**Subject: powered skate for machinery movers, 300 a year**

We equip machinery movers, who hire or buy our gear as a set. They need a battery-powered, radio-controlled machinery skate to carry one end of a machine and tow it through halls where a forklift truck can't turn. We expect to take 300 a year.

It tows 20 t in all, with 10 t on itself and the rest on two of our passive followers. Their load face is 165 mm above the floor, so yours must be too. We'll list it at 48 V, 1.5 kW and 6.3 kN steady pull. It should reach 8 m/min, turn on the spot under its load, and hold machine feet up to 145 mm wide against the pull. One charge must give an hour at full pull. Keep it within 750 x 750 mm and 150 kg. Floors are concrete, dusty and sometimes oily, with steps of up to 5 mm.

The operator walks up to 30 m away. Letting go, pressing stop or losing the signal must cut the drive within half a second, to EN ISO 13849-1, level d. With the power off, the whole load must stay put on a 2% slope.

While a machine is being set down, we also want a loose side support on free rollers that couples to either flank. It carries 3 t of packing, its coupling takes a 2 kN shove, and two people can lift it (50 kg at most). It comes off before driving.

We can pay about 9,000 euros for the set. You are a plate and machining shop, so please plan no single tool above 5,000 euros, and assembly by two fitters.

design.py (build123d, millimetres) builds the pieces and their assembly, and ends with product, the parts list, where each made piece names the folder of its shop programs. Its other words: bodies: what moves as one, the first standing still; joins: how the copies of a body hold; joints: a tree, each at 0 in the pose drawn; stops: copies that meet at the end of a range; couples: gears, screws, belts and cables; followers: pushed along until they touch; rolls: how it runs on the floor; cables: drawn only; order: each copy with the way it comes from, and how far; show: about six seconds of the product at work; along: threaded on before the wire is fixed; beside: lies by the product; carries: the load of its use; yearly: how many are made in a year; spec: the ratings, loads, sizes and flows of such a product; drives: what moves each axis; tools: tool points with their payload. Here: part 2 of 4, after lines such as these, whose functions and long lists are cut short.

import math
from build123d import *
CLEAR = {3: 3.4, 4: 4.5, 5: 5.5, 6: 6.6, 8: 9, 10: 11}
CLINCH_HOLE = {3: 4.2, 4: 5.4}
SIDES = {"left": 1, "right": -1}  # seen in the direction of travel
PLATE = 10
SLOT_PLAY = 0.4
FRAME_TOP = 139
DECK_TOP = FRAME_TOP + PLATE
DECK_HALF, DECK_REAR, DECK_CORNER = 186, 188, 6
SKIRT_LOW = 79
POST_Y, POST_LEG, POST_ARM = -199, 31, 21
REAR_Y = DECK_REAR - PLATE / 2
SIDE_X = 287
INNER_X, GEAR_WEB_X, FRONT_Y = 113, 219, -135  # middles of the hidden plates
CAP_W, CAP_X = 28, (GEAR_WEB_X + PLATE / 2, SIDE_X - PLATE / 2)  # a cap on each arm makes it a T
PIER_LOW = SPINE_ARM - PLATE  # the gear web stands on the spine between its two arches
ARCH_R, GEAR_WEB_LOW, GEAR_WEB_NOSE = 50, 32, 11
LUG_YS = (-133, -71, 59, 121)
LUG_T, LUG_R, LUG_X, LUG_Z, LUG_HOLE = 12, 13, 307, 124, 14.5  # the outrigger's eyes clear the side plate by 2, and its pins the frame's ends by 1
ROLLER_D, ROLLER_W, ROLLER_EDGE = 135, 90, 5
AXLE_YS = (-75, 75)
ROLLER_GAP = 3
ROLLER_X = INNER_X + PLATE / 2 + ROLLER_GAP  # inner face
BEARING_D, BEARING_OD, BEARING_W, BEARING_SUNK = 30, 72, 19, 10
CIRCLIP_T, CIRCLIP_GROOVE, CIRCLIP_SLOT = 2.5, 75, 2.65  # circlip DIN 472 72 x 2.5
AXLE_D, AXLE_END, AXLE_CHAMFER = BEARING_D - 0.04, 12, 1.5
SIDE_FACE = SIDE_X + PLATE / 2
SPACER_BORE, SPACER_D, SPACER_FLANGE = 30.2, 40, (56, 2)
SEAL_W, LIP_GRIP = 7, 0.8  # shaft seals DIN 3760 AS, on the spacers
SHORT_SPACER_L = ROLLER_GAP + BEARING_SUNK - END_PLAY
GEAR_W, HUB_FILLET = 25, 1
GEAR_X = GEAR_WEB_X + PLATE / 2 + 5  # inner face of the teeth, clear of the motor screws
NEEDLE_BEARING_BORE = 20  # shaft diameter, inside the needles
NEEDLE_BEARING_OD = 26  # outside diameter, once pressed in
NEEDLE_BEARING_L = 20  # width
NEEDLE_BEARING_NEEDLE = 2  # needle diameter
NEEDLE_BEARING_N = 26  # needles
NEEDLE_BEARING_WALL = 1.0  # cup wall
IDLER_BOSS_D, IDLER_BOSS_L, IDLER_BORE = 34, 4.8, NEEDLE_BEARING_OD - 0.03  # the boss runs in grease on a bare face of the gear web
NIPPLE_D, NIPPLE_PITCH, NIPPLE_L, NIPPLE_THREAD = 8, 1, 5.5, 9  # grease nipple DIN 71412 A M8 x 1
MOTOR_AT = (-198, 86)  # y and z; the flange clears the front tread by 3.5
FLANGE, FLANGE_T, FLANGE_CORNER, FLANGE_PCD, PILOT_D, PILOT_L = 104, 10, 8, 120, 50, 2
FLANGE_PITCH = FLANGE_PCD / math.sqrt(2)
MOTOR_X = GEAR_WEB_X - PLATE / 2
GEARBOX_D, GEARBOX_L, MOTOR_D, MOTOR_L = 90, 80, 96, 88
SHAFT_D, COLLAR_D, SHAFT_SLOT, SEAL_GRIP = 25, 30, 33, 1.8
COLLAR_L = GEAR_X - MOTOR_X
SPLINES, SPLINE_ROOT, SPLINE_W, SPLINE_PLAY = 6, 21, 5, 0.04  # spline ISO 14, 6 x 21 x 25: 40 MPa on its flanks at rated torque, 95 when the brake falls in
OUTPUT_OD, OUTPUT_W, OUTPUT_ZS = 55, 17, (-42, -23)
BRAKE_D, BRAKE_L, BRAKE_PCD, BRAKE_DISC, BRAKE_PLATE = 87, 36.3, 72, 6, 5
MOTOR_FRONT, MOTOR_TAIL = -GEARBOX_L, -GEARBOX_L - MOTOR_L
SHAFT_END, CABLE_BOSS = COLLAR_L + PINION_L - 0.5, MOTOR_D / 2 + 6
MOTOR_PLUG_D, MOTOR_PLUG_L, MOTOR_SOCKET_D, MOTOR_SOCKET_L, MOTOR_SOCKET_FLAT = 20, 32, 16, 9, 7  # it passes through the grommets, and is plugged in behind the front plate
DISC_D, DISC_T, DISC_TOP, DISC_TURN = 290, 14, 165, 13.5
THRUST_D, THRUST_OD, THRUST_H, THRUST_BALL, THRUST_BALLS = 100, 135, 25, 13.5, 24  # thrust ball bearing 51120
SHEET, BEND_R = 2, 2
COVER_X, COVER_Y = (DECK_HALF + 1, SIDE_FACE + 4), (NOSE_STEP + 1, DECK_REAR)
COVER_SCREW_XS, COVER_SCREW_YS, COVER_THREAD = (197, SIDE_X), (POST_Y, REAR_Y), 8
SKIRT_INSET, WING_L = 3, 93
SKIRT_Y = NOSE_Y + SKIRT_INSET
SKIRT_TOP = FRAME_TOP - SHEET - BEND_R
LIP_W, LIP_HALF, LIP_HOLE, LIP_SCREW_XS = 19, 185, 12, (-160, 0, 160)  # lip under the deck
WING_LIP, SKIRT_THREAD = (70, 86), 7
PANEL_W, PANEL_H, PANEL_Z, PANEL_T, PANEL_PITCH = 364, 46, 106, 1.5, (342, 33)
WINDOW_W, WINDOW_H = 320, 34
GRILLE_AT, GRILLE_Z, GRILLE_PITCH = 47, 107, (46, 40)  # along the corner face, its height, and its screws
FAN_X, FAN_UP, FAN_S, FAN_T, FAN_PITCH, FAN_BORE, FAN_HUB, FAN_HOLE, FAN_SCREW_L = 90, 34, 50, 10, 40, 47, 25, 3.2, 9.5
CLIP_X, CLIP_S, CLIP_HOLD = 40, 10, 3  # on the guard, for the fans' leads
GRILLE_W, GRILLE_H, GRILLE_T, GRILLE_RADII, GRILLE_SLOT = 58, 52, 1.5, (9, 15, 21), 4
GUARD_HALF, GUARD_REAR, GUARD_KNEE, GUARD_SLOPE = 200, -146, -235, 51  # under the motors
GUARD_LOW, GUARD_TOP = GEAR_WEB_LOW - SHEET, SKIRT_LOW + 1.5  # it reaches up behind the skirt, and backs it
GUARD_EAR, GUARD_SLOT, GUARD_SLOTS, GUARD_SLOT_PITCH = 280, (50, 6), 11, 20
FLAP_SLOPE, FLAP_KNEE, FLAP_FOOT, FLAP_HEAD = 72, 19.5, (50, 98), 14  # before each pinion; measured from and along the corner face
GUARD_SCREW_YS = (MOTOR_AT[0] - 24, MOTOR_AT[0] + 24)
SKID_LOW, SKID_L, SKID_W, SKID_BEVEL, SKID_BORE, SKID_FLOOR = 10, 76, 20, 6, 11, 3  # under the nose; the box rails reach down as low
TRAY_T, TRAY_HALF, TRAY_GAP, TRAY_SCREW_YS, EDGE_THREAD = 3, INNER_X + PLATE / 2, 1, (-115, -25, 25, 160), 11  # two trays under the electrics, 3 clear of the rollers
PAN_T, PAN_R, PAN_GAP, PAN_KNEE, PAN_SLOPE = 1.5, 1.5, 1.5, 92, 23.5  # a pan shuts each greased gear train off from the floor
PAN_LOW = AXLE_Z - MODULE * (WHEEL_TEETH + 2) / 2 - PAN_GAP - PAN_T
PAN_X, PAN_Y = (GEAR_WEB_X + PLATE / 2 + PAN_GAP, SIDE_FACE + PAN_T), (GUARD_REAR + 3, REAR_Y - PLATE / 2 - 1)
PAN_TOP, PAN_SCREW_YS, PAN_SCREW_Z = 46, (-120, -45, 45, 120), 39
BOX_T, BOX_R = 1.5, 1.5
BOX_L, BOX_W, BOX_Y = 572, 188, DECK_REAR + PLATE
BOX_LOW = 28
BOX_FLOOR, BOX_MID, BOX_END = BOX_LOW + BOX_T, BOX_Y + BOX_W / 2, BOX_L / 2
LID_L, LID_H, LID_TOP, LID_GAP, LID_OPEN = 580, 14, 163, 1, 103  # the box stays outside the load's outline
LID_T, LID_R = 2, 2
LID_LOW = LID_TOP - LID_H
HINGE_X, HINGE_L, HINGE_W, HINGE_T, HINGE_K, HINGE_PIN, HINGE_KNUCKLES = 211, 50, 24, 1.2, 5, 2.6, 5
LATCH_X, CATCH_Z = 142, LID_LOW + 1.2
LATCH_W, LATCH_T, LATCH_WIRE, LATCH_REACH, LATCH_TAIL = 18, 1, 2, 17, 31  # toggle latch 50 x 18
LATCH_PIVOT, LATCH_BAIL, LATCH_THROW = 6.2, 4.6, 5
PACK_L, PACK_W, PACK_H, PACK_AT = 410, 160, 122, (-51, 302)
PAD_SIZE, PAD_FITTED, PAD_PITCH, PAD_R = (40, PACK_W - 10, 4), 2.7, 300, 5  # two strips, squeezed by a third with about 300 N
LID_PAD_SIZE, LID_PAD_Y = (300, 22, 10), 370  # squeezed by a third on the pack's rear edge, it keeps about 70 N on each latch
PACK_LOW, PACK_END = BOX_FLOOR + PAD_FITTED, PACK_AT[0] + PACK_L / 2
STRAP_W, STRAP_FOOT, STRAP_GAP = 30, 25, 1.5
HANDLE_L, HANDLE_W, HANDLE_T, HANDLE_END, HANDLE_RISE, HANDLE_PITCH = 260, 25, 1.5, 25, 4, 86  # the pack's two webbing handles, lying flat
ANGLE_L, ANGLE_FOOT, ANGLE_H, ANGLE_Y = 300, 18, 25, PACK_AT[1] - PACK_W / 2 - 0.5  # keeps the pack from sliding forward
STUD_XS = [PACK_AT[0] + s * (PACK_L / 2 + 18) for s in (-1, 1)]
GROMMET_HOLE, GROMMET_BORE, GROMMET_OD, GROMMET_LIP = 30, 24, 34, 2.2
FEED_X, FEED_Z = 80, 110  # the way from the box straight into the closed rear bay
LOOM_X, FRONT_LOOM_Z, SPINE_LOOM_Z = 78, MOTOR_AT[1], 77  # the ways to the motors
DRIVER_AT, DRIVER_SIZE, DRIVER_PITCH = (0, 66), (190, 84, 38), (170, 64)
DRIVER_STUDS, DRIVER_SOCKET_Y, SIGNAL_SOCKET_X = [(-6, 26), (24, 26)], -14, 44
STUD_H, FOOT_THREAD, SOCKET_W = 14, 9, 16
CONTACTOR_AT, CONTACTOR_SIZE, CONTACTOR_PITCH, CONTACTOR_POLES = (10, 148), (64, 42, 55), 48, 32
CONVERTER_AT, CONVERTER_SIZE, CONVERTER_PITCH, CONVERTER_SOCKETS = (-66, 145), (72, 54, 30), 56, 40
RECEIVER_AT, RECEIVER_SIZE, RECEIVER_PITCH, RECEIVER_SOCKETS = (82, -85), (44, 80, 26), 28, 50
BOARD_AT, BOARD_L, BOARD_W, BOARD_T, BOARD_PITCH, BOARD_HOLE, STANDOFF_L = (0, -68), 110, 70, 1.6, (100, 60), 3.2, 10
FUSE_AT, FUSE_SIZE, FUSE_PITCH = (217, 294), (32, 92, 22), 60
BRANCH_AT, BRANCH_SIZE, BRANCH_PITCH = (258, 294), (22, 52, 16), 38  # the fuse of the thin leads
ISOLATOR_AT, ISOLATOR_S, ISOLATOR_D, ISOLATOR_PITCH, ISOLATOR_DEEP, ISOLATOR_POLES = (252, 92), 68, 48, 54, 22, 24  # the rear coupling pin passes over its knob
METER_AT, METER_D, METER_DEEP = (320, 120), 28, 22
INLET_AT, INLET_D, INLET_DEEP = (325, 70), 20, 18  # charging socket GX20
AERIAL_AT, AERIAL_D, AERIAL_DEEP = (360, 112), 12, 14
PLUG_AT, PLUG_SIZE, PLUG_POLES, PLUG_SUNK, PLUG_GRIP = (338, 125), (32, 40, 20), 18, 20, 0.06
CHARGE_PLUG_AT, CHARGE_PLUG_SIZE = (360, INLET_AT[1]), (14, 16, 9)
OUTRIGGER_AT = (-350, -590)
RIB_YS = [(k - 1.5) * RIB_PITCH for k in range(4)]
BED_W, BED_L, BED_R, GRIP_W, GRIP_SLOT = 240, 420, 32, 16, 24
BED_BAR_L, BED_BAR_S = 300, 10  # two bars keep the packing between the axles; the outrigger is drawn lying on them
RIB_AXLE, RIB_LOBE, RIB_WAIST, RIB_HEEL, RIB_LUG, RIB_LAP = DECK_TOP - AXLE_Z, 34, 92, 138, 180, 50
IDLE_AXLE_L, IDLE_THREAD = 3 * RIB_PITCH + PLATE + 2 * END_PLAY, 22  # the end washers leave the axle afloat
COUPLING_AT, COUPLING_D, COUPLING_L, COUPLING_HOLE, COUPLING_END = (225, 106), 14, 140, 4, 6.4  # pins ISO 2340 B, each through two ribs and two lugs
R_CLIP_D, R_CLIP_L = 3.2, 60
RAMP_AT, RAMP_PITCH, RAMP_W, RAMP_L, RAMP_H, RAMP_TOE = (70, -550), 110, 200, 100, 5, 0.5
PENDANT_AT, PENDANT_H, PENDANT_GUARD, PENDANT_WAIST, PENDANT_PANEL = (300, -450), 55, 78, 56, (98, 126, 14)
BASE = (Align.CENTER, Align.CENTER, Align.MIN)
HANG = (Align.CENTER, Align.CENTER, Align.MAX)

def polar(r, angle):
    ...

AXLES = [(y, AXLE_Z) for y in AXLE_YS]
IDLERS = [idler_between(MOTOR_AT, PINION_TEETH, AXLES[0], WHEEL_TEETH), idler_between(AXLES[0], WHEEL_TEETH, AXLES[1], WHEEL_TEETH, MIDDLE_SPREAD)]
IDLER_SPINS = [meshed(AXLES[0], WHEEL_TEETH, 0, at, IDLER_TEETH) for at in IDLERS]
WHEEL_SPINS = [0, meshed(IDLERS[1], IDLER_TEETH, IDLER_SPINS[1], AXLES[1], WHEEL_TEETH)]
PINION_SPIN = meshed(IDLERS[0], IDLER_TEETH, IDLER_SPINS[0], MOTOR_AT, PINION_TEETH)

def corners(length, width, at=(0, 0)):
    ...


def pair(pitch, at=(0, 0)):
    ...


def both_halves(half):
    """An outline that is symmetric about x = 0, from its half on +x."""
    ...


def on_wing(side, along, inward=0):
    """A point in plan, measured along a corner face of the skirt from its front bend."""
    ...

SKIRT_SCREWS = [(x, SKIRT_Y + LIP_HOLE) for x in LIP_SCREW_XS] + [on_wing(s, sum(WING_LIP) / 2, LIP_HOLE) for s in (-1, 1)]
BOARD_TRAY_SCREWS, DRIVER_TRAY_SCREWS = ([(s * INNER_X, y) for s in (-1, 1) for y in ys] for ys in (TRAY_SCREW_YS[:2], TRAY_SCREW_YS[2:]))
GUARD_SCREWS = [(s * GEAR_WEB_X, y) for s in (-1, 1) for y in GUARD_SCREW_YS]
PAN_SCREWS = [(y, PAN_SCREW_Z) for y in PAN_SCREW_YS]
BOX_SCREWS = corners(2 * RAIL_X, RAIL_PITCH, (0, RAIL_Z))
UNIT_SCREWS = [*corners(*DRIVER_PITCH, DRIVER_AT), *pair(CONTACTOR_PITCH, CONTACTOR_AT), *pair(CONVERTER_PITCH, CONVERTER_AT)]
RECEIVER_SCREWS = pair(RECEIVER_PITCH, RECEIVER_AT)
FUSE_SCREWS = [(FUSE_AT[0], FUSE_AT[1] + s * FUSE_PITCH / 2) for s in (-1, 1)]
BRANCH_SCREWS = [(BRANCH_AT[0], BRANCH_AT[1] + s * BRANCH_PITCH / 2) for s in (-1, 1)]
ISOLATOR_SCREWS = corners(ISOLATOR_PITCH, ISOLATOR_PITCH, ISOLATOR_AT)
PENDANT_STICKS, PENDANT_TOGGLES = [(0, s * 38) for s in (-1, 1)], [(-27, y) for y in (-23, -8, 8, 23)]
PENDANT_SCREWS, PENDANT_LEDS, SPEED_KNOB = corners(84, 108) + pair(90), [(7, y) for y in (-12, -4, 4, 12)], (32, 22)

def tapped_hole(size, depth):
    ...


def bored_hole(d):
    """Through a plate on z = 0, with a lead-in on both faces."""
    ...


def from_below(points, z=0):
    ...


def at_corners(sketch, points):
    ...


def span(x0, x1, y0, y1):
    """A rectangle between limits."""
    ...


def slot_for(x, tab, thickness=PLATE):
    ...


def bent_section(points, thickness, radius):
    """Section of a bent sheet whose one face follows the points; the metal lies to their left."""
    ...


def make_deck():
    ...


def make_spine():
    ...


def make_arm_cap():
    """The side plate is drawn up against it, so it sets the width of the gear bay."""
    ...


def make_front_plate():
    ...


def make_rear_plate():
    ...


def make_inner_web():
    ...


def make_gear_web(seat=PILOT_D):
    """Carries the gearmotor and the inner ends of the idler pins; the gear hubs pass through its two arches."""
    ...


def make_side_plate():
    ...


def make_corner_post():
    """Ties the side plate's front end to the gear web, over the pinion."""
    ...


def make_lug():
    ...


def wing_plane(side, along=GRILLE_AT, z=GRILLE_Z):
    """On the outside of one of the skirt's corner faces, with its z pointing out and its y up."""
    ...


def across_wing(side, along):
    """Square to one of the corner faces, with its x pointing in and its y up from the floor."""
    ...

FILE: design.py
def fan_plane(side):
    """On the outside of the motor guard's sloping front, with its z pointing out and its y up the slope."""
    ahead, up = polar(1, GUARD_SLOPE)
    return Plane((side * FAN_X, GUARD_KNEE - ahead * FAN_UP, GUARD_LOW + up * FAN_UP), x_dir=(1, 0, 0), z_dir=(0, -up, -ahead))


def vent_slots():
    with BuildSketch(mode=Mode.PRIVATE) as slots:
        for r in GRILLE_RADII:
            web = math.degrees((GRILLE_SLOT + 2) / r)
            for start in (45, 135, 225, 315):
                SlotArc(Edge.make_circle(r, start_angle=start + web / 2, end_angle=start + 90 - web / 2), GRILLE_SLOT)
    return slots.sketch


def make_skirt():
    lip = bent_section([(LIP_W, FRAME_TOP), (0, FRAME_TOP), (0, SKIRT_TOP - 1)], SHEET, BEND_R)
    with BuildPart() as skirt:
        with BuildSketch(Plane.XY.offset(SKIRT_LOW)):
            add(bent_section([on_wing(-1, WING_L), on_wing(-1, 0), on_wing(1, 0), on_wing(1, WING_L)], SHEET, BEND_R))
        extrude(amount=SKIRT_TOP - SKIRT_LOW)
        extrude(Plane.YZ.offset(-LIP_HALF) * Pos(SKIRT_Y, 0) * lip, 2 * LIP_HALF, dir=(1, 0, 0))
        for s in (-1, 1):
            extrude(across_wing(s, sum(WING_LIP) / 2) * lip, (WING_LIP[1] - WING_LIP[0]) / 2, both=True)
            with BuildSketch(wing_plane(s)):
                Circle(FAN_BORE / 2)
                with Locations(*corners(*GRILLE_PITCH)):
                    Circle(CLINCH_HOLE[4] / 2)
            extrude(amount=-SHEET, mode=Mode.SUBTRACT)
        with BuildSketch(Plane.XZ.offset(-SKIRT_Y)):
            with Locations((0, PANEL_Z)):
                RectangleRounded(WINDOW_W, WINDOW_H, 6)
            with Locations(*corners(*PANEL_PITCH, (0, PANEL_Z))):
                Circle(CLINCH_HOLE[4] / 2)
        extrude(amount=-SHEET, mode=Mode.SUBTRACT)
        with Locations(*[(x, y, FRAME_TOP) for x, y in SKIRT_SCREWS]):
            Hole(CLEAR[4] / 2, SHEET)
    return skirt.part


def make_access_panel():
    with BuildPart() as panel:
        with BuildSketch():
            RectangleRounded(PANEL_W, PANEL_H, 2)
            with Locations(*corners(*PANEL_PITCH)):
                Circle(CLEAR[4] / 2, mode=Mode.SUBTRACT)
        extrude(amount=PANEL_T)
    return panel.part


def make_fan_grille():
    with BuildPart() as grille:
        with BuildSketch():
            RectangleRounded(GRILLE_W, GRILLE_H, 4)
            add(vent_slots(), mode=Mode.SUBTRACT)
            with Locations(*corners(*GRILLE_PITCH)):
                Circle(CLEAR[4] / 2, mode=Mode.SUBTRACT)
        extrude(amount=GRILLE_T)
    return grille.part


def make_side_cover():
    with BuildPart() as cover:
        with BuildSketch() as plan:
            add(span(*COVER_X, *COVER_Y))
            fillet(plan.vertices(), 2)
            with Locations(*[(x, y) for x in COVER_SCREW_XS for y in COVER_SCREW_YS]):
                Circle(CLEAR[4] / 2, mode=Mode.SUBTRACT)
        extrude(amount=SHEET)
    return cover.part


def make_motor_guard():
    """Closes the nose from below and carries the fans; its two flaps keep fingers from the pinions."""
    rise, leg, ear_y = GUARD_TOP - GUARD_LOW, 2 * (SHEET + BEND_R), GUARD_KNEE + 6
    top = (GUARD_KNEE - rise / math.tan(math.radians(GUARD_SLOPE)), GUARD_TOP)
    (out, up), slant = polar(1, FLAP_SLOPE), rise / math.sin(math.radians(FLAP_SLOPE))
    knee = bent_section([(FLAP_KNEE - out * leg, GUARD_LOW + up * leg), (FLAP_KNEE, GUARD_LOW), (FLAP_KNEE + leg, GUARD_LOW)], SHEET, BEND_R)
    x, y = on_wing(1, 0, FLAP_KNEE + leg)
    with BuildPart() as guard:
        with BuildSketch(Plane.YZ):
            add(bent_section([top, (GUARD_KNEE, GUARD_LOW), (GUARD_REAR, GUARD_LOW)], SHEET, BEND_R))
        extrude(amount=GUARD_HALF, both=True)
        with BuildSketch(Plane.XY.offset(GUARD_LOW)) as ears:
            Polygon(*both_halves([(x + ear_y - y, ear_y), (GUARD_EAR, y + GUARD_EAR - x), (GUARD_EAR, GUARD_REAR)]), align=None)
            fillet(ears.vertices().group_by(Axis.Y)[-1], 5)
        extrude(amount=SHEET)
        for s in (-1, 1):
            extrude(across_wing(s, sum(FLAP_FOOT) / 2) * knee, (FLAP_FOOT[1] - FLAP_FOOT[0]) / 2, both=True)
            with BuildSketch(Plane((*on_wing(s, 0, FLAP_KNEE), GUARD_LOW), x_dir=(1, s, 0), z_dir=(s * up, -up, -out * math.sqrt(2)))) as flap:
                Polygon(*[(s * along, high) for along, high in ((FLAP_FOOT[0], leg), (FLAP_FOOT[1], leg), (FLAP_FOOT[1], slant), (FLAP_HEAD, slant))][::s], align=None)
                fillet(flap.vertices().group_by(Axis.Y)[-1], 3)
            extrude(amount=-SHEET)
            with BuildSketch(fan_plane(s)):
                add(vent_slots())
                with Locations(*corners(FAN_PITCH, FAN_PITCH)):
                    Circle(CLEAR[4] / 2)
            extrude(amount=-SHEET, mode=Mode.SUBTRACT)
        with BuildSketch(Plane.XY.offset(GUARD_LOW)):
            with Locations(*GUARD_SCREWS):
                Circle(CLEAR[5] / 2)
            with Locations((0, (GUARD_KNEE + GUARD_REAR) / 2)), GridLocations(GUARD_SLOT_PITCH, 0, GUARD_SLOTS, 1):  # vents and drains
                SlotOverall(*GUARD_SLOT, rotation=90)
        extrude(amount=SHEET, mode=Mode.SUBTRACT)
    return guard.part


def make_nose_skid():
    """Catches the nose if the skate tips forward; the guard's screws hold it under the gear web."""
    high = GUARD_LOW - SKID_LOW
    with BuildPart() as skid:
        Box(SKID_W, SKID_L, high, align=BASE)
        chamfer(skid.edges().group_by(Axis.Z)[0].filter_by(Axis.X), SKID_BEVEL)
        with Locations(*from_below([(0, y - MOTOR_AT[0]) for y in GUARD_SCREW_YS])):
            CounterBoreHole(CLEAR[5] / 2, SKID_BORE / 2, high - SKID_FLOOR)
    return skid.part


def on_ramp(y):
    """A point of a gear pan's underside, ahead of its floor or behind it."""
    return y, PAN_LOW + (abs(y) - PAN_KNEE) * math.tan(math.radians(PAN_SLOPE))


def make_left_gear_pan():
    """Its outer wall is screwed to the side plate; the inner one is cut round the hubs and the spine."""
    bend, half = PAN_T + PAN_R, PAN_KNEE - 2 * PAN_T
    foot, end = PAN_LOW + bend + PAN_T, -PAN_Y[0]
    with BuildPart() as pan:
        with BuildSketch(Plane.YZ.offset(PAN_X[0] + bend)):
            add(bent_section([on_ramp(PAN_Y[0]), on_ramp(-PAN_KNEE), on_ramp(PAN_KNEE), on_ramp(PAN_Y[1])], PAN_T, PAN_R))
        extrude(amount=PAN_X[1] - PAN_X[0] - 2 * bend)
        with BuildSketch(Plane.XZ):
            add(bent_section([(PAN_X[0], foot), (PAN_X[0], PAN_LOW), (PAN_X[1], PAN_LOW), (PAN_X[1], foot)], PAN_T, PAN_R))
        extrude(amount=half, both=True)
        for x in (PAN_X[0], SIDE_FACE):
            with BuildSketch(Plane.YZ.offset(x)) as wall:
                Polygon(*both_halves([(half, foot), on_ramp(end), (end, PAN_TOP)]), align=None)
                fillet(wall.vertices().group_by(Axis.Y)[-1], 3)
                if x == SIDE_FACE:
                    with Locations(*PAN_SCREWS):
                        Circle(CLEAR[4] / 2, mode=Mode.SUBTRACT)
                else:
                    with Locations(*AXLES):
                        Circle(ARCH_R, mode=Mode.SUBTRACT)
            extrude(amount=PAN_T)
        with Locations((PAN_X[0], 0, PAN_LOW)):
            Box(2 * bend, PLATE + 4, PAN_TOP, align=BASE, mode=Mode.SUBTRACT)
    return pan.part


def make_right_gear_pan():
    with BuildPart() as pan:
        add(make_left_gear_pan())
        mirror(about=Plane.YZ, mode=Mode.REPLACE)
    return pan.part


def belly_tray(front, rear, holes):
    """holes: pairs of places and their diameter."""
    with BuildPart() as tray:
        with BuildSketch() as plan:
            add(span(-TRAY_HALF, TRAY_HALF, front, rear))
            fillet(plan.vertices(), 6)
            for points, d in holes:
                with Locations(*points):
                    Circle(d / 2, mode=Mode.SUBTRACT)
        extrude(amount=TRAY_T)
    return tray.part


def make_driver_tray():
    return belly_tray(TRAY_GAP / 2, DECK_REAR, [(DRIVER_TRAY_SCREWS, CLEAR[5]), (UNIT_SCREWS, CLEAR[4])])


def make_board_tray():
    return belly_tray(FRONT_Y - PLATE / 2, -TRAY_GAP / 2, [(BOARD_TRAY_SCREWS, CLEAR[5]), (RECEIVER_SCREWS, CLEAR[4]), (corners(*BOARD_PITCH, BOARD_AT), CLINCH_HOLE[3])])


def make_stop_board():
    with BuildPart() as board:
        with BuildSketch():
            Rectangle(BOARD_L, BOARD_W)
            with Locations(*corners(*BOARD_PITCH)):
                Circle(BOARD_HOLE / 2, mode=Mode.SUBTRACT)
        extrude(amount=BOARD_T)
    return board.part


# ---------------------------------------------------------------- battery box
def folded_pan(length, width, wall_h, end_h, thickness, radius):
    """One blank with four walls folded up. Its corners are TIG-welded and brushed; they are drawn as folded"""
    inset, gap = LID_T + LID_R, thickness + 0.25
    with BuildPart() as pan:
        for plane, across, along, high in ((Plane.YZ, width, length, wall_h), (Plane.XZ, length, width, end_h)):
            with BuildSketch(plane):
                add(bent_section([(-across / 2, high), (-across / 2, 0), (across / 2, 0), (across / 2, high)], thickness, radius))
            extrude(amount=along / 2 - inset, both=True)
            with BuildSketch(plane):  # above the corner reliefs, the walls reach on to meet
                add([span(s * across / 2, s * (across / 2 - thickness), inset + 1.5, wall_h) for s in (-1, 1)])
            extrude(amount=along / 2 - gap, both=True)
    return pan.part


def make_battery_box():
    """The end walls rise inside the lid and carry it."""
    with BuildPart() as box:
        with Locations((0, BOX_MID, BOX_LOW)):
            add(folded_pan(BOX_L, BOX_W, LID_LOW - LID_GAP - BOX_LOW, LID_TOP - LID_T - BOX_LOW, BOX_T, BOX_R))
        for plane, holes in ((Plane.XZ.offset(-BOX_Y - BOX_T), [(BOX_SCREWS, CLEAR[8]), ([(FEED_X, FEED_Z)], GROMMET_HOLE)]),
                             (Plane.XY.offset(BOX_LOW), [([(x, PACK_AT[1]) for x in STUD_XS], 6), (FUSE_SCREWS + BRANCH_SCREWS, CLEAR[4])]),
                             (Plane.YZ.offset(BOX_END - BOX_T), [([ISOLATOR_AT], ISOLATOR_D + 1), (ISOLATOR_SCREWS, CLINCH_HOLE[4]), ([METER_AT], METER_D + 0.4),
                                                                 ([INLET_AT], INLET_D + 0.4), ([AERIAL_AT], AERIAL_D + 0.4)])):
            with BuildSketch(plane):
                for points, d in holes:
                    with Locations(*points):
                        Circle(d / 2)
            extrude(amount=BOX_T, mode=Mode.SUBTRACT)
    return box.part


def make_lid():
    return folded_pan(LID_L, BOX_W, LID_H, LID_H, LID_T, LID_R)


def make_battery_strap():
    half, top = PACK_L / 2 + STRAP_GAP, PAD_FITTED + PACK_H
    with BuildPart() as strap:
        with BuildSketch(Plane.XZ):
            add(bent_section([(-half - STRAP_FOOT, 0), (-half, 0), (-half, top), (half, top), (half, 0), (half + STRAP_FOOT, 0)], BOX_T, BOX_R))
        extrude(amount=STRAP_W / 2, both=True)
        with Locations(*[(x - PACK_AT[0], 0, BOX_T) for x in STUD_XS]):
            Hole(CLEAR[6] / 2, BOX_T)
    return strap.part


def make_battery_angle():
    with BuildPart() as angle:
        with BuildSketch(Plane.YZ):
            add(bent_section([(-ANGLE_FOOT, 0), (0, 0), (0, ANGLE_H)], BOX_T, BOX_R))
        extrude(amount=ANGLE_L / 2, both=True)
    return angle.part


def foam_pad(length, width, thickness):
    with BuildPart() as pad:
        with BuildSketch():
            RectangleRounded(length, width, PAD_R)
        extrude(amount=thickness)
    return pad.part


def make_battery_pad():
    return foam_pad(*PAD_SIZE)


def make_lid_pad():
    return foam_pad(*LID_PAD_SIZE)


# ---------------------------------------------------------------- outrigger
def make_outrigger_bed():
    with BuildPart() as bed:
        with BuildSketch():
            RectangleRounded(BED_W, BED_L, BED_R)
            with GridLocations(0, BED_L - 2 * GRIP_W - GRIP_SLOT, 1, 2):  # the handles
                SlotOverall(BED_W - 2 * GRIP_W - 4, GRIP_SLOT, mode=Mode.SUBTRACT)
        extrude(amount=PLATE)
    return bed.part


def make_bed_bar():
    with BuildPart() as bar:
        Box(BED_BAR_S, BED_BAR_L, BED_BAR_S, align=BASE)
    return bar.part


def make_outrigger_rib():
    """Its eye lies as high as the skate's lugs when both stand on their rollers, and the two inner ribs go between the inner lugs.

    The axles are parallel to the pins: the outrigger rolls across the skate's way, takes no load off the disc, and is unpinned before driving.
    """
    axle, lug, top, flank = AXLE_YS[1], DECK_TOP - LUG_Z, RIB_AXLE + RIB_LOBE, RIB_LOBE - 8
    with BuildPart() as rib:
        with BuildSketch() as face:
            crests = [(s * axle + d, top) for s in (1, -1) for d in (flank, -flank)]
            waist, heel, neck = [(RIB_LOBE - 4, RIB_WAIST), (4 - RIB_LOBE, RIB_WAIST)], (-RIB_HEEL, lug + 2 * LUG_R), (RIB_HEEL, lug + LUG_R)
            Polygon((-BED_W / 2, PLATE), (BED_W / 2, PLATE), (RIB_LUG, lug - LUG_R), (RIB_LUG, lug + LUG_R), neck, *crests[:2], *waist, *crests[2:], heel, align=None)
            fillet(at_corners(face, [*crests, *waist, heel, neck]), 20)
            with Locations((RIB_LUG, lug)):
                Circle(LUG_R)
                Circle(LUG_HOLE / 2, mode=Mode.SUBTRACT)
            add(slot_for(0, (RIB_LAP + SLOT_PLAY / 2, RIB_WAIST)), mode=Mode.SUBTRACT)
        extrude(amount=PLATE)
        with Locations(*[(x, RIB_AXLE) for x in AXLE_YS]):
            add(bored_hole(BEARING_D), mode=Mode.SUBTRACT)
    return rib.part


def make_outrigger_spine():
    half = RIB_YS[-1] + PLATE + 2
    with BuildPart() as spine:
        with BuildSketch():
            add(span(-half, half, PLATE, RIB_WAIST))
            for y in RIB_YS:
                add(slot_for(y, (PLATE, RIB_LAP - SLOT_PLAY / 2)), mode=Mode.SUBTRACT)
        extrude(amount=PLATE)
    return spine.part


def make_outrigger_axle():
    with BuildPart() as axle:
        Cylinder(AXLE_D / 2, IDLE_AXLE_L, align=BASE)
        chamfer(axle.edges().filter_by(GeomType.CIRCLE), AXLE_CHAMFER)
        with Locations((0, 0, IDLE_AXLE_L), *from_below([(0, 0)])):
            add(tapped_hole(10, IDLE_THREAD), mode=Mode.SUBTRACT)
    return axle.part


# ---------------------------------------------------------------- ramps
def make_ramp():
    """Laid against a step, under the rollers of one side."""
    with BuildPart() as ramp:
        with BuildSketch(Plane.YZ):
            Polygon((0, 0), (RAMP_L, 0), (RAMP_L, RAMP_H), (0, RAMP_TOE), align=None)
        extrude(amount=RAMP_W / 2, both=True)
    return ramp.part


# ---------------------------------------------------------------- standard parts
def ring(outside, bore, length, z=0):
    with BuildPart() as part:
        with BuildSketch(Plane.XY.offset(z)):
            Circle(outside / 2)
            if bore:
                Circle(bore / 2, mode=Mode.SUBTRACT)
        extrude(amount=length)
    return part.part


def screw(size, length, head):
    """head: its outline (r, z) from the shank to the top."""
    top = head[-1][1]
    with BuildPart() as part:
        with BuildSketch(Plane.XZ):
            Polygon((0, -length), (0.4 * size, -length), (size / 2, 0.1 * size - length), *head, (0, top), align=None)
        revolve(axis=Axis.Z)
        with BuildSketch(Plane.XY.offset(top)):
            RegularPolygon(0.33 * size, 6, major_radius=False)
        extrude(amount=-0.4 * size, mode=Mode.SUBTRACT)
    return part.part


def make_cap_screw(size, length):
    r = {6: 5, 10: 8}[size]
    return screw(size, length, [(size / 2, 0), (r, 0), (r, 0.9 * size), (r - 0.1 * size, size)])


def make_button_screw(size, length):
    r, high = {3: 2.85, 4: 3.8, 5: 4.75, 8: 7, 10: 8.75}[size], 0.55 * size
    return screw(size, length, [(size / 2, 0), (r, 0), (r, 0.15 * high), (0.85 * r, 0.5 * high), (0.48 * r, high)])


def make_sunk_screw(size, length):
    return screw(size, length, [(size / 2, -0.62 * size), (1.12 * size, 0)])


def make_fan_screw():
    return screw(4.2, FAN_SCREW_L, [(2.1, 0), (4, 0), (4, 2), (2.6, 3.5)])


def make_nut(size, flats, high):
    with BuildPart() as nut:
        with BuildSketch():
            RegularPolygon(flats / 2, 6, major_radius=False)
            Circle(size / 2, mode=Mode.SUBTRACT)
        extrude(amount=high)
    return nut.part


def make_clinch_nut():
    with BuildPart() as nut:
        Cylinder(7.9 / 2, 2, align=BASE)
        Cylinder(CLINCH_HOLE[4] / 2, 0.9, align=HANG)
        Hole(4 / 2)
    return nut.part


def make_shaft_seal(outside):
    """Its case is pressed into a bore of that diameter; the lip and the dust lip run on a spacer."""
    r, room, w = (SPACER_D - LIP_GRIP) / 2, (outside - SPACER_D + LIP_GRIP) / 2, SEAL_W
    case = [(0.93, 0), (1, 0.1), (1, 0.9), (0.93, 1), (0.76, 1), (0.72, 0.95), (0.72, 0.28)]
    lips = [(0.3, 0.28), (0.25, 0.42), (0.4, 0.6), (0.4, 0.8), (0.3, 0.95), (0.23, 0.95), (0, 0.72), (0.205, 0.28), (0.205, 0.18), (0, 0.1), (0, 0.04), (0.22, 0)]
    with BuildPart() as seal:
        with BuildSketch(Plane.XZ):
            Polygon(*[(r + a * room, b * w) for a, b in case], *[(r + a * w, b * w) for a, b in lips], align=None)
        revolve(axis=Axis.Z)
    return seal.part


def make_grease_nipple():
    with BuildPart() as nipple:
        Cylinder(NIPPLE_D / 2, NIPPLE_L, align=HANG)
        chamfer(nipple.edges().group_by(Axis.Z)[0], 0.6)
        with BuildSketch():
            RegularPolygon(9 / 2, 6, major_radius=False, rotation=30)
        extrude(amount=3)
        with BuildSketch(Plane.XZ):
            Polygon((0, 3), (3, 3), (2.45, 4.4), (2.45, 5.8), (3.25, 6.8), (3.25, 7.9), (1.6, 10.5), (0, 10.5), align=None)
        revolve(axis=Axis.Z)
        add([ring(2, 0, 0.5, 10), ring(2.5, 0, NIPPLE_L + 3, -NIPPLE_L)], mode=Mode.SUBTRACT)
        with Locations((0, 0, 9.6)):  # the ball that closes it
            Sphere(0.9)
    return nipple.part


def make_coupling_pin():
    with BuildPart() as pin:
        Cylinder(COUPLING_D / 2, COUPLING_L, rotation=(90, 0, 0))
        chamfer(pin.edges().filter_by(GeomType.CIRCLE), AXLE_CHAMFER)
        with GridLocations(0, COUPLING_L - 2 * COUPLING_END, 1, 2):
            Cylinder(COUPLING_HOLE / 2, 2 * COUPLING_D, rotation=(0, 90, 0), mode=Mode.SUBTRACT)
    return pin.part


def make_r_clip():
    """Its straight leg lies along x, through a pin along z."""
    grip, loop, bend, y = (COUPLING_D + R_CLIP_D) / 2 + 0.05, 2.4 * R_CLIP_D, 2 * R_CLIP_D, 3.2 * R_CLIP_D
    x = math.sqrt((grip + bend) ** 2 - y**2)  # the bends before and behind the pin have their centres at (-x, y) and (x, y)
    back = -x - math.sqrt((bend + loop) ** 2 - (y - loop) ** 2)
    f, g, tip = loop / (loop + bend), grip / (grip + bend), R_CLIP_L + back - loop - R_CLIP_D / 2
    with BuildPart() as clip:
        with BuildLine() as wire:
            leg = Line((tip, 0), (back, 0))
            for point in ((back + f * (-x - back), loop + f * (y - loop)), (-g * x, g * y), (g * x, g * y), (x + 0.77 * bend, y - 0.64 * bend)):
                leg = TangentArc(leg @ 1, point, tangent=leg % 1)
        with BuildSketch(Plane((tip, 0, 0), z_dir=(-1, 0, 0))):
            Circle(R_CLIP_D / 2)
        sweep(path=wire.line)
    return clip.part


def make_circlip():
    with BuildPart() as clip:
        with BuildSketch():
            Circle(CIRCLIP_GROOVE / 2)
            with Locations((0, -1.3)):
                Circle(CIRCLIP_GROOVE / 2 - 5.1, mode=Mode.SUBTRACT)
            with Locations(*pair(15.6, (0, -32.5))):  # lugs for the pliers
                Circle(3.3)
                Circle(1.5, mode=Mode.SUBTRACT)
            Rectangle(9.6, CIRCLIP_GROOVE, align=(Align.CENTER, Align.MAX), mode=Mode.SUBTRACT)
        extrude(amount=CIRCLIP_T)
    return clip.part


def make_bearing_inner_ring():
    return ring(44.6, BEARING_D, BEARING_W)


def make_bearing_outer_ring():
    """Balls or rollers, cage and seals are drawn as one ring with it"""
    with BuildPart() as outer:
        add([ring(BEARING_OD, 61.5, BEARING_W), ring(61.5, 44.7, BEARING_W - 1, 0.5)])
    return outer.part


def make_needle_bearing_cup():
    with BuildPart() as cup:
        Cylinder(NEEDLE_BEARING_OD / 2, NEEDLE_BEARING_L)
        fillet(cup.edges().filter_by(GeomType.CIRCLE), 0.8 * NEEDLE_BEARING_WALL)  # drawn and rolled over
        Cylinder(NEEDLE_BEARING_OD / 2 - NEEDLE_BEARING_WALL, NEEDLE_BEARING_L - 2 * NEEDLE_BEARING_WALL, mode=Mode.SUBTRACT)
        Cylinder(NEEDLE_BEARING_BORE / 2 + 0.2 * NEEDLE_BEARING_NEEDLE, NEEDLE_BEARING_L, mode=Mode.SUBTRACT)  # the lips keep the cage in
    return Pos(0, 0, NEEDLE_BEARING_L / 2) * cup.part


def make_needle_bearing_needles():
    middle, room = (NEEDLE_BEARING_BORE + NEEDLE_BEARING_NEEDLE) / 2, NEEDLE_BEARING_L - 2 * NEEDLE_BEARING_WALL
    with BuildPart() as needles:
        Cylinder(middle + 0.25 * NEEDLE_BEARING_NEEDLE, room - 0.2)  # the cage
        Cylinder(middle - 0.2 * NEEDLE_BEARING_NEEDLE, room, mode=Mode.SUBTRACT)
        with PolarLocations(middle, NEEDLE_BEARING_N):
            Cylinder(NEEDLE_BEARING_NEEDLE / 2 - 0.01, room - 0.4 * NEEDLE_BEARING_NEEDLE - 0.6)
    return Pos(0, 0, NEEDLE_BEARING_L / 2) * needles.part


def make_thrust_washer(bore, outside):
    with BuildPart() as washer:
        add(ring(outside, bore, (THRUST_H - 0.55 * THRUST_BALL) / 2))
        with Locations((0, 0, THRUST_H / 2 + 0.02 * THRUST_BALL - 0.02)):
            Torus((THRUST_D + THRUST_OD) / 4, 0.52 * THRUST_BALL, mode=Mode.SUBTRACT)
    return washer.part


def make_thrust_balls():
    track = (THRUST_D + THRUST_OD) / 2
    with BuildPart() as balls:
        add(ring(track + 1.16 * THRUST_BALL, track - 1.16 * THRUST_BALL, 0.35 * THRUST_BALL, -0.175 * THRUST_BALL))  # the cage
        with PolarLocations(track / 2, THRUST_BALLS):
            Sphere(THRUST_BALL / 2)
    return balls.part


def make_grommet(wall):
    with BuildPart() as grommet:
        add([ring(GROMMET_OD, GROMMET_BORE, GROMMET_LIP), ring(GROMMET_OD, GROMMET_BORE, GROMMET_LIP, -wall - GROMMET_LIP), ring(GROMMET_HOLE, GROMMET_BORE, wall, -wall)])
    return grommet.part


def make_cable_clip():
    """Stuck on at z = 0; the lead runs along y."""
    with BuildPart() as clip:
        Box(CLIP_S, CLIP_S, 1, align=BASE)
        Box(6, 5, CLIP_HOLD + 2.5, align=BASE)
        with Locations((0, 0, CLIP_HOLD)):
            Cylinder(1.6, 5, rotation=(90, 0, 0), mode=Mode.SUBTRACT)
            Box(2, 5, 3, align=BASE, mode=Mode.SUBTRACT)
    return clip.part


def hinge_leaf(side, knuckles):
    """Open flat, with its back on z = 0 and the pin along y."""
    pitch = HINGE_L / HINGE_KNUCKLES
    with BuildPart() as leaf:
        with BuildSketch() as flat:
            add(span(side * (HINGE_K / 2 + 0.2), side * HINGE_W / 2, -HINGE_L / 2, HINGE_L / 2))
            fillet(flat.vertices().group_by(Axis.X)[-1 if side > 0 else 0], 3)
        extrude(amount=HINGE_T)
        for k in knuckles:
            y, wide = (k + 0.5) * pitch - HINGE_L / 2, pitch - 0.2 * (k % 2)
            extrude(span(0, side * HINGE_K, y - wide / 2, y + wide / 2), HINGE_T)
            with Locations((0, y, HINGE_K / 2)):
                Cylinder(HINGE_K / 2, wide, rotation=(90, 0, 0))
        with Locations((0, 0, HINGE_K / 2)):  # the pin is tight in the fixed leaf
            Cylinder((HINGE_PIN + (0.1 if side > 0 else -0.04)) / 2, HINGE_L, rotation=(90, 0, 0), mode=Mode.SUBTRACT)
    return leaf.part


def make_hinge_fixed_leaf():
    return hinge_leaf(-1, range(0, HINGE_KNUCKLES, 2))


def make_hinge_moving_leaf():
    return hinge_leaf(1, range(1, HINGE_KNUCKLES, 2))


def make_latch_base():
    """The latch lies on z = 0 with its pivot above the origin, and pulls the catch from +x."""
    with BuildPart() as base:
        with BuildSketch(Plane.XZ):
            add([span(-27, 3.5, 0, LATCH_T), span(-3.5, 3.5, 0, LATCH_PIVOT)])
            with Locations((0, LATCH_PIVOT)):
                Circle(3.5)
        extrude(amount=4.85, both=True)
        with Locations((0, 0, LATCH_T)):
            Box(10, 7.7, 20, align=BASE, mode=Mode.SUBTRACT)
        with Locations((0, 0, LATCH_PIVOT)):
            Cylinder(1.25, 13.4, rotation=(90, 0, 0))
    return base.part

def make_latch_lever():
    top = LATCH_PIVOT + 4.8
    with BuildPart() as lever:
        with BuildSketch(Plane.XZ):
            Polygon((0, top), (-LATCH_TAIL, top), (-LATCH_TAIL, top - LATCH_T), (-22, top - 2), (-LATCH_THROW - 1, LATCH_BAIL - 2.2), (0, LATCH_PIVOT - 4.8), align=None)
            with Locations((0, LATCH_PIVOT)):
                Circle(4.8)
                Circle(1.3, mode=Mode.SUBTRACT)
            with Locations((-LATCH_THROW, LATCH_BAIL)):
                Circle(LATCH_WIRE / 2 + 0.05, mode=Mode.SUBTRACT)
        extrude(amount=6, both=True)
        extrude(span(-LATCH_TAIL, 0, -5, 5), top - LATCH_T, mode=Mode.SUBTRACT)
        extrude(span(0, 6, -5, 5), top, mode=Mode.SUBTRACT)
    return lever.part


def make_latch_bail():
    y, end = (LATCH_W - LATCH_WIRE) / 2, LATCH_REACH + LATCH_WIRE / 2
    with BuildPart() as bail:
        with BuildLine(Plane.XY.offset(LATCH_BAIL)) as wire:
            FilletPolyline((-LATCH_THROW, -5), (-LATCH_THROW, -y), (end, -y), (end, y), (-LATCH_THROW, y), (-LATCH_THROW, 5), radius=1.5)
        with BuildSketch(Plane((-LATCH_THROW, -5, LATCH_BAIL), z_dir=(0, -1, 0))):
            Circle(LATCH_WIRE / 2)
        sweep(path=wire.line)
    return bail.part


def make_catch_plate():
    top = LATCH_BAIL + 1.5
    with BuildPart() as catch:
        extrude(span(0, 10, -LATCH_W / 2, LATCH_W / 2), LATCH_T)
        with BuildSketch(Plane.XZ):
            Polygon((-1, 0), (0, 0), (0, top), (1.5, top + 1.5), (0.8, top + 2.2), (-1, top + 0.4), align=None)
        extrude(amount=4.75, both=True)
    return catch.part


def make_fan_frame():
    with BuildPart() as frame:
        with BuildSketch():
            RectangleRounded(FAN_S, FAN_S, 4)
            Circle(FAN_BORE / 2, mode=Mode.SUBTRACT)
            with Locations(*corners(FAN_PITCH, FAN_PITCH)):
                Circle(FAN_HOLE / 2, mode=Mode.SUBTRACT)
        extrude(amount=FAN_T)
        with BuildSketch():  # the motor's base on its struts
            Circle(FAN_HUB / 2)
            with PolarLocations((FAN_BORE + FAN_HUB) / 4, 3, 90):
                Rectangle((FAN_BORE - FAN_HUB) / 2 + 2, 3.8)
        extrude(amount=2)
    return frame.part


def make_fan_rotor():
    with BuildPart() as rotor:
        add(ring(FAN_HUB, 0, FAN_T - 2.6, 2.1))
        with Locations((0, 0, FAN_T / 2 + 0.8)), PolarLocations((FAN_BORE + FAN_HUB) / 4 - 1.5, 7):
            Box((FAN_BORE - FAN_HUB) / 2 + 1, 9.5, 0.9, rotation=(35, 0, 0))
    return rotor.part


# ---------------------------------------------------------------- braked gearmotor: the flange's face is z = 0, the shaft points to +z
def make_gearbox_case():
    with BuildPart() as case:
        with BuildSketch() as flange:
            Rectangle(FLANGE, FLANGE)
            chamfer(flange.vertices(), FLANGE_CORNER)
            with Locations(*corners(FLANGE_PITCH, FLANGE_PITCH)):
                Circle(8 / 2, mode=Mode.SUBTRACT)
        extrude(amount=-FLANGE_T)
        Cylinder(GEARBOX_D / 2, GEARBOX_L, align=HANG)
        Cylinder(PILOT_D / 2 - 0.02, PILOT_L, align=BASE)
        chamfer(case.edges().group_by(Axis.Z)[-1], 0.3)
        add([ring(17, 0, 6, MOTOR_FRONT), ring(76, 0, 31, MOTOR_FRONT + 6), ring(OUTPUT_OD, 0, 37, -43), ring(42, 0, 9, -6)], mode=Mode.SUBTRACT)
    return case.part


def make_gearbox_output():
    """The last planet carrier with its shaft; the planets and the earlier stages are left out"""
    with BuildPart() as output:
        with BuildSketch():
            with PolarLocations(SHAFT_D / 4, SPLINES):
                Rectangle(SHAFT_D / 2, SPLINE_W - SPLINE_PLAY)
            Circle(SHAFT_D / 2 - SPLINE_PLAY, mode=Mode.INTERSECT)
            Circle((SPLINE_ROOT - SPLINE_PLAY) / 2)
        extrude(amount=SHAFT_END)
        add([ring(72, 18, 20, -72), ring(72, 0, 8, -52), ring(36, 0, 1.9, -44), ring(COLLAR_D, 0, COLLAR_L + 44, -44)])
        with Locations((0, 0, SHAFT_END)):
            add(tapped_hole(8, 17), mode=Mode.SUBTRACT)
    return output.part


def motor_socket():
    return Plane((CABLE_BOSS, 0, LOOM_X - MOTOR_X), x_dir=(0, 0, 1), z_dir=(1, 0, 0))


def plug_nose(grip=0):
    """Round, with a flat that keys it."""
    with BuildSketch(mode=Mode.PRIVATE) as nose:
        Circle((MOTOR_SOCKET_D - grip) / 2)
        add(span(MOTOR_SOCKET_FLAT, MOTOR_SOCKET_D, -MOTOR_SOCKET_D, MOTOR_SOCKET_D), mode=Mode.SUBTRACT)
    return nose.sketch


def make_motor_plug():
    """Three power pins, five for the Hall sensors and two for the brake."""
    with BuildPart() as plug:
        Cylinder(MOTOR_PLUG_D / 2, MOTOR_PLUG_L, align=BASE)
        extrude(plug_nose(), MOTOR_SOCKET_L - 0.5, dir=(0, 0, -1))
    return plug.part


def make_motor_housing():
    with BuildPart() as housing:
        with BuildSketch(Plane.XY.offset(MOTOR_TAIL)):
            Circle(MOTOR_D / 2)
        extrude(amount=MOTOR_L)
        with BuildSketch(Plane.XY.offset(MOTOR_TAIL + 10)):  # cooling ribs
            with PolarLocations(MOTOR_D / 2, 16, 33.75, 292.5, endpoint=True):
                Rectangle(7, 7)
        extrude(amount=MOTOR_L - 20, mode=Mode.SUBTRACT)
        with Locations((CABLE_BOSS - 5, 0, LOOM_X - MOTOR_X)):
            Box(10, 28, 30)
        extrude(motor_socket() * plug_nose(PLUG_GRIP), MOTOR_SOCKET_L, dir=(-1, 0, 0), mode=Mode.SUBTRACT)
        add([ring(84, 0, MOTOR_L - 24, MOTOR_TAIL + 12), ring(32, 0, MOTOR_L - 4, MOTOR_TAIL + 2), ring(14, 0, MOTOR_L, MOTOR_TAIL)], mode=Mode.SUBTRACT)
    return housing.part


def make_motor_stator():
    with BuildPart() as stator:
        add(ring(84, 52, MOTOR_L - 36, MOTOR_TAIL + 18))
    return stator.part


def make_motor_rotor():
    with BuildPart() as rotor:
        add([ring(50, 0, MOTOR_L - 40, MOTOR_TAIL + 20), ring(16, 0, MOTOR_L - 24.2, MOTOR_TAIL + 12.1), ring(12, 0, MOTOR_L, MOTOR_TAIL), ring(11, 0, 18, MOTOR_TAIL - 18)])
    return rotor.part


def make_brake_body():
    """The coil, its armature plate, and the three screws on their sleeves."""
    coil = BRAKE_L - BRAKE_DISC - BRAKE_PLATE - 0.3
    with BuildPart() as brake:
        add([ring(BRAKE_D, 25, coil, MOTOR_TAIL - BRAKE_L), ring(BRAKE_D - 1, 25, BRAKE_PLATE, MOTOR_TAIL - BRAKE_DISC - BRAKE_PLATE - 0.1)])
        with Locations((0, 0, MOTOR_TAIL)), PolarLocations(BRAKE_PCD / 2, 3):
            Cylinder(3.5, BRAKE_L + 4, align=HANG)
    return brake.part


def make_brake_disc():
    with BuildPart() as disc:
        add([ring(62, 11, BRAKE_DISC, MOTOR_TAIL - BRAKE_DISC - 0.05), ring(24, 11, 17.9, MOTOR_TAIL - 18)])
    return disc.part


# ---------------------------------------------------------------- bought electrics
def housed_unit(size, feet, studs=(), sockets=()):
    """A case on z = 0, with M4 holes in its underside, and studs (x, y) and sockets (x, y, length, width, height) on top."""
    with BuildPart() as unit:
        with BuildSketch():
            RectangleRounded(size[0], size[1], 3)
        extrude(amount=size[2])
        chamfer(unit.edges().group_by(Axis.Z)[-1], 1)
        for x, y in studs:
            with Locations((x, y, size[2])):
                Cylinder(8, 4, align=BASE)
                Cylinder(4, STUD_H, align=BASE)
        for x, y, length, width, high in sockets:
            with Locations((x, y, size[2])):
                Box(length, width, high, align=BASE)
        with Locations(*from_below(feet)):
            Hole(4 / 2, FOOT_THREAD)
    return unit.part


def make_motor_driver():
    return housed_unit(DRIVER_SIZE, corners(*DRIVER_PITCH), DRIVER_STUDS, [(x, DRIVER_SOCKET_Y, 28, SOCKET_W, 32) for x in (-LOOM_X, LOOM_X)] + [(SIGNAL_SOCKET_X, 0, 16, SOCKET_W, 12)])


def make_contactor():
    return housed_unit(CONTACTOR_SIZE, pair(CONTACTOR_PITCH), pair(CONTACTOR_POLES))


def make_converter():
    return housed_unit(CONVERTER_SIZE, pair(CONVERTER_PITCH), sockets=[(x, y, 16, SOCKET_W, 12) for x, y in pair(CONVERTER_SOCKETS)])


def make_receiver():
    return housed_unit(RECEIVER_SIZE, pair(RECEIVER_PITCH), sockets=[(0, s * RECEIVER_SOCKETS / 2, 14, 8, 6) for s in (-1, 1)])


def make_fuse_holder():
    ends = [(0, s * FUSE_PITCH / 2) for s in (-1, 1)]
    return housed_unit(FUSE_SIZE, ends, ends, [(0, 0, 20, 32, 12)])


def make_branch_fuse():
    ends = [(0, s * BRANCH_PITCH / 2) for s in (-1, 1)]
    return housed_unit(BRANCH_SIZE, ends, sockets=[(0, 0, 12, 22, 12), *[(x, y, 10, 8, 6) for x, y in ends]])


def make_battery_pack():
    """The ends of its two handles are riveted on; the slack between them lifts clear for a hand."""
    end = [(HANDLE_L / 2, PACK_H), (HANDLE_L / 2 - HANDLE_END, PACK_H), (HANDLE_L / 2 - HANDLE_END - 3 * HANDLE_RISE, PACK_H + HANDLE_RISE)]
    with BuildPart() as pack:
        Box(PACK_L, PACK_W, PACK_H, align=BASE)
        fillet(pack.edges().filter_by(Axis.Z), 6)
        for s in (-1, 1):
            with BuildSketch(Plane.XZ.offset(s * HANDLE_PITCH / 2)):
                add(bent_section(both_halves(end)[::-1], HANDLE_T, 5))
            extrude(amount=HANDLE_W / 2, both=True)
        for (y, z), (_, wide, high) in ((PLUG_AT, PLUG_SIZE), (CHARGE_PLUG_AT, CHARGE_PLUG_SIZE)):  # the sockets for its two plugs
            with Locations((PACK_L / 2, y - PACK_AT[1], z - PACK_LOW)):
                Box(2 * PLUG_SUNK, wide - PLUG_GRIP, high - PLUG_GRIP, mode=Mode.SUBTRACT)
    return pack.part


def pack_plug(length, wide, high):
    with BuildPart() as plug:
        with Locations(((length - PLUG_SUNK) / 2, 0, 0)):
            Box(length + PLUG_SUNK, wide, high)
        chamfer(plug.edges().filter_by(Axis.X), 2)
    return plug.part


def make_isolator_body():
    """The wall's outer face is z = 0."""
    with BuildPart() as body:
        with BuildSketch():
            RectangleRounded(ISOLATOR_S, ISOLATOR_S, 6)
            with Locations(*corners(ISOLATOR_PITCH, ISOLATOR_PITCH)):
                Circle(CLEAR[4] / 2, mode=Mode.SUBTRACT)
        extrude(amount=6)
        Cylinder(ISOLATOR_D / 2, ISOLATOR_DEEP, align=HANG)
        with Locations(*pair(ISOLATOR_POLES)):
            Cylinder(4, ISOLATOR_DEEP + STUD_H, align=HANG)
        add([ring(10.1, 0, 16, -10), ring(20.2, 0, 4.2, -14.1)], mode=Mode.SUBTRACT)
    return body.part


def make_isolator_knob():
    with BuildPart() as knob:
        add([ring(20, 0, 4, -14), ring(10, 0, 17, -10), ring(46, 0, 10, 6.1)])
        with Locations((0, 0, 16)):
            Box(44, 12, 13, align=BASE)
        fillet(knob.edges().group_by(Axis.Z)[-1], 2)
    return knob.part


def panel_unit(barrel, deep, head, high):
    """A round unit whose threaded barrel passes through the wall at z = 0."""
    with BuildPart() as unit:
        Cylinder(head / 2, high, align=BASE)
        chamfer(unit.edges().group_by(Axis.Z)[-1], 1)
        Cylinder(barrel / 2, deep, align=HANG)
    return unit.part


def make_charge_socket():
    with BuildPart() as socket:
        add(panel_unit(INLET_D, 13, 24, 2.5))
        add(ring(INLET_D, 17, 10, 2.5))
        with Locations((0, 0, -INLET_DEEP)), PolarLocations(5.5, 3):
            Cylinder(1.25, 28, align=BASE)
    return socket.part


def make_socket_cap():
    with BuildPart() as cap:
        add([ring(INLET_D + 3, INLET_D - 0.3, 8.5, 4), ring(INLET_D + 3, 0, 1.5, 12.5)])
    return cap.part


# ---------------------------------------------------------------- handset, lying on its back
def toggles(points, z):
    with BuildPart() as levers:
        with BuildSketch(Plane.XY.offset(z)):
            with Locations(*points):
                RegularPolygon(6, 6)
        extrude(amount=3)
        with Locations(*[(x, y, z + 3) for x, y in points]):
            Cone(1.6, 2.4, 16, align=BASE)
    return levers.part


def make_pendant_case():
    with BuildPart() as case:
        with BuildSketch() as plan:
            Polygon(*both_halves([(76, -103), (72, -62), (PENDANT_WAIST, -40), (PENDANT_WAIST, 40), (72, 62), (76, 103)]), align=None)
            fillet(plan.vertices(), 26)
        extrude(amount=PENDANT_GUARD)
        fillet(case.edges().group_by(Axis.Z)[-1], 5)
        with BuildSketch(Plane.YZ):  # the two ends rise as guard handles
            Polygon(*both_halves([(48, PENDANT_H), (76, PENDANT_GUARD)]), align=None)
            for s in (-1, 1):
                Polygon((s * 68, 0), (s * 104, 0), (s * 104, PENDANT_H), (s * 86, PENDANT_H), align=None)
        extrude(amount=80, both=True, mode=Mode.SUBTRACT)
        with BuildSketch():
            with GridLocations(0, 154, 1, 2):
                SlotOverall(112, 18)
            with GridLocations(17, 193, 3, 2):  # ridges between the fingers
                Circle(12, mode=Mode.SUBTRACT)
        extrude(amount=PENDANT_GUARD, mode=Mode.SUBTRACT)
        with BuildSketch(Plane.XY.offset(PENDANT_H - 2)):
            RectangleRounded(*PENDANT_PANEL)
        extrude(amount=PENDANT_GUARD, mode=Mode.SUBTRACT)
    return case.part


def make_pendant_panel():
    """With its screws, sticks and knob, and the two belt loops on the case's side."""
    with BuildPart() as panel:
        with BuildSketch(Plane.XY.offset(PENDANT_H - 2)):
            RectangleRounded(*PENDANT_PANEL)
        extrude(amount=2)
        with Locations(*[(x, y, PENDANT_H) for x, y in PENDANT_STICKS]):  # sticks in their boots and bezels
            for r, high in ((20, 1.5), (15, 4), (12.5, 8), (10, 12), (7.5, 17), (4.5, 34)):
                Cylinder(r, high, align=BASE)
            with Locations((0, 0, 1.5)), PolarLocations(17.5, 4, 45):
                Hole(1.2, 1)
        with Locations(*[(x, y, PENDANT_H) for x, y in PENDANT_SCREWS]):
            Hole(2.8, 1)
            Cylinder(2.3, 1.6)
            with PolarLocations(0, 2, angular_range=180):
                Box(2.8, 0.7, 2, align=BASE, mode=Mode.SUBTRACT)
        with Locations((*SPEED_KNOB, PENDANT_H)):
            Cylinder(7, 11, align=BASE)
            Box(13, 3, 14, rotation=(0, 0, 45), align=BASE)
        for y in (-28, 28):
            with BuildSketch(Plane.XZ.offset(y)):
                add(span(-PENDANT_WAIST - 7, -PENDANT_WAIST, 5, 49))
                add(span(-PENDANT_WAIST - 4.5, -PENDANT_WAIST, 8, 46), mode=Mode.SUBTRACT)
            extrude(amount=3.5, both=True)
    return panel.part


def make_pendant_toggles():
    """With the four small signal lamps."""
    with BuildPart() as levers:
        add(toggles(PENDANT_TOGGLES, PENDANT_H))
        with Locations(*[(x, y, PENDANT_H) for x, y in PENDANT_LEDS]):
            Cylinder(1.2, 1, align=BASE)
    return levers.part


def make_pendant_stop():
    with BuildPart() as button:
        add([ring(14, 0, 10, PENDANT_H), ring(23, 0, 8, PENDANT_H + 10)])
        fillet(button.edges().group_by(Axis.Z)[-1], 4)
    return button.part


# ---------------------------------------------------------------- placing
def along_x(side, x, at, spin=0, inward=False):
    """On the axis through at = (y, z), x out from the middle; the piece's z points outward."""
    return Location(Plane((side * x, *at), x_dir=(0, *polar(1, spin)), z_dir=(-side if inward else side, 0, 0)))


def lengthwise(x):
    return Location(Plane.YZ.offset(x - PLATE / 2))


def crosswise(y, side=1, thickness=PLATE):
    return Location(Plane((0, y + side * thickness / 2, 0), x_dir=(side, 0, 0), z_dir=(0, -side, 0)))


def facing_y(x, y, z, way):
    """The piece's z points along way * y, and its x points up."""
    return Location(Plane((x, y, z), x_dir=(0, 0, 1), z_dir=(0, way, 0)))


def copies(name, numbers):
    return [f"{name}-{n}" for n in (range(1, numbers + 1) if isinstance(numbers, int) else numbers)]


if __name__ == "__main__":
    sides = list(SIDES.values())
    rollers = [along_x(s, ROLLER_X, at, spin) for s in sides for at, spin in zip(AXLES, WHEEL_SPINS)]
    idlers = [along_x(s, GEAR_X, at, spin) for s in sides for at, spin in zip(IDLERS, IDLER_SPINS)]
    motors = [along_x(s, MOTOR_X, MOTOR_AT) for s in sides]
    shafts = [along_x(s, MOTOR_X, MOTOR_AT, PINION_SPIN) for s in sides]
    panel_screws = [facing_y(x, SKIRT_Y, z, -1) for x, z in corners(*PANEL_PITCH, (0, PANEL_Z))]
    grille_screws = [Location(wing_plane(s)) * Pos(x, y) for s in sides for x, y in corners(*GRILLE_PITCH)]
    fans = [Location(fan_plane(s)) for s in sides]
    table, flip = Rot(0, 0, DISC_TURN), Rot(180, 0, 0)
    outrigger, pendant = Pos(*OUTRIGGER_AT, BED_BAR_S), Pos(*PENDANT_AT)
    idle_rollers = [outrigger * facing_y(x, y + PLATE / 2 + ROLLER_GAP, RIB_AXLE, 1) for x in AXLE_YS for y in RIB_YS[:-1]]
    idle_ends = [outrigger * facing_y(x, s * IDLE_AXLE_L / 2, RIB_AXLE, s) for x in AXLE_YS for s in (-1, 1)]
    bearings, idle_bearings = ([r * Pos(0, 0, z) for r in some for z in (BEARING_SUNK, ROLLER_W - BEARING_SUNK - BEARING_W)] for some in (rollers, idle_rollers))
    coupling_pins = [outrigger * Pos(COUPLING_AT[0], s * COUPLING_AT[1], COUPLING_D / 2 - BED_BAR_S) for s in (-1, 1)]
    inner_spacer, outer_spacer = Pos(0, 0, BEARING_SUNK - SHORT_SPACER_L), Pos(0, 0, ROLLER_W - BEARING_SUNK + SHORT_SPACER_L) * flip
    needles = [i * Pos(0, 0, (GEAR_W - IDLER_BOSS_L - NEEDLE_BEARING_L) / 2) for i in idlers]
    hinges = [facing_y(s * HINGE_X, BOX_Y, LID_LOW, -1) for s in sides]
    latches = [facing_y(s * LATCH_X, BOX_Y + BOX_W, CATCH_Z - LATCH_REACH, 1) for s in sides]
    plate_grommets = [*[facing_y(x, FRONT_Y + PLATE / 2, FRONT_LOOM_Z, 1) for x in (-LOOM_X, 0, LOOM_X)], *[facing_y(x, PLATE / 2, SPINE_LOOM_Z, 1) for x in (-LOOM_X, LOOM_X)],
                      facing_y(FEED_X, DECK_REAR, FEED_Z, 1)]

    def many(piece, places):
        return [place * piece for place in places]

    def on_end_wall(at, z=0, inward=False):
        return along_x(1, BOX_END + z, at, inward=inward)

    assembly = Compound(children=[
        Pos(0, 0, FRAME_TOP) * make_deck(),  # Deck-1
        crosswise(0) * make_spine(),  # Spine-1
        *many(make_arm_cap(), [Pos(s * sum(CAP_X) / 2, 0, PIER_LOW) for s in sides]),  # Arm cap
        crosswise(FRONT_Y) * make_front_plate(),  # Front plate-1
        crosswise(REAR_Y) * make_rear_plate(),  # Rear plate-1
        *many(make_inner_web(), [lengthwise(s * INNER_X) for s in sides]),  # Inner web
        *many(make_gear_web(), [lengthwise(s * GEAR_WEB_X) for s in sides]),  # Gear web
        *many(make_side_plate(), [lengthwise(s * SIDE_X) for s in sides]),  # Side plate
        *many(make_corner_post(), [crosswise(POST_Y, s) for s in sides]),  # Corner post
        *many(make_lug(), [crosswise(y, s, LUG_T) * Pos(LUG_X, LUG_Z) for s in sides for y in LUG_YS]),  # Lug
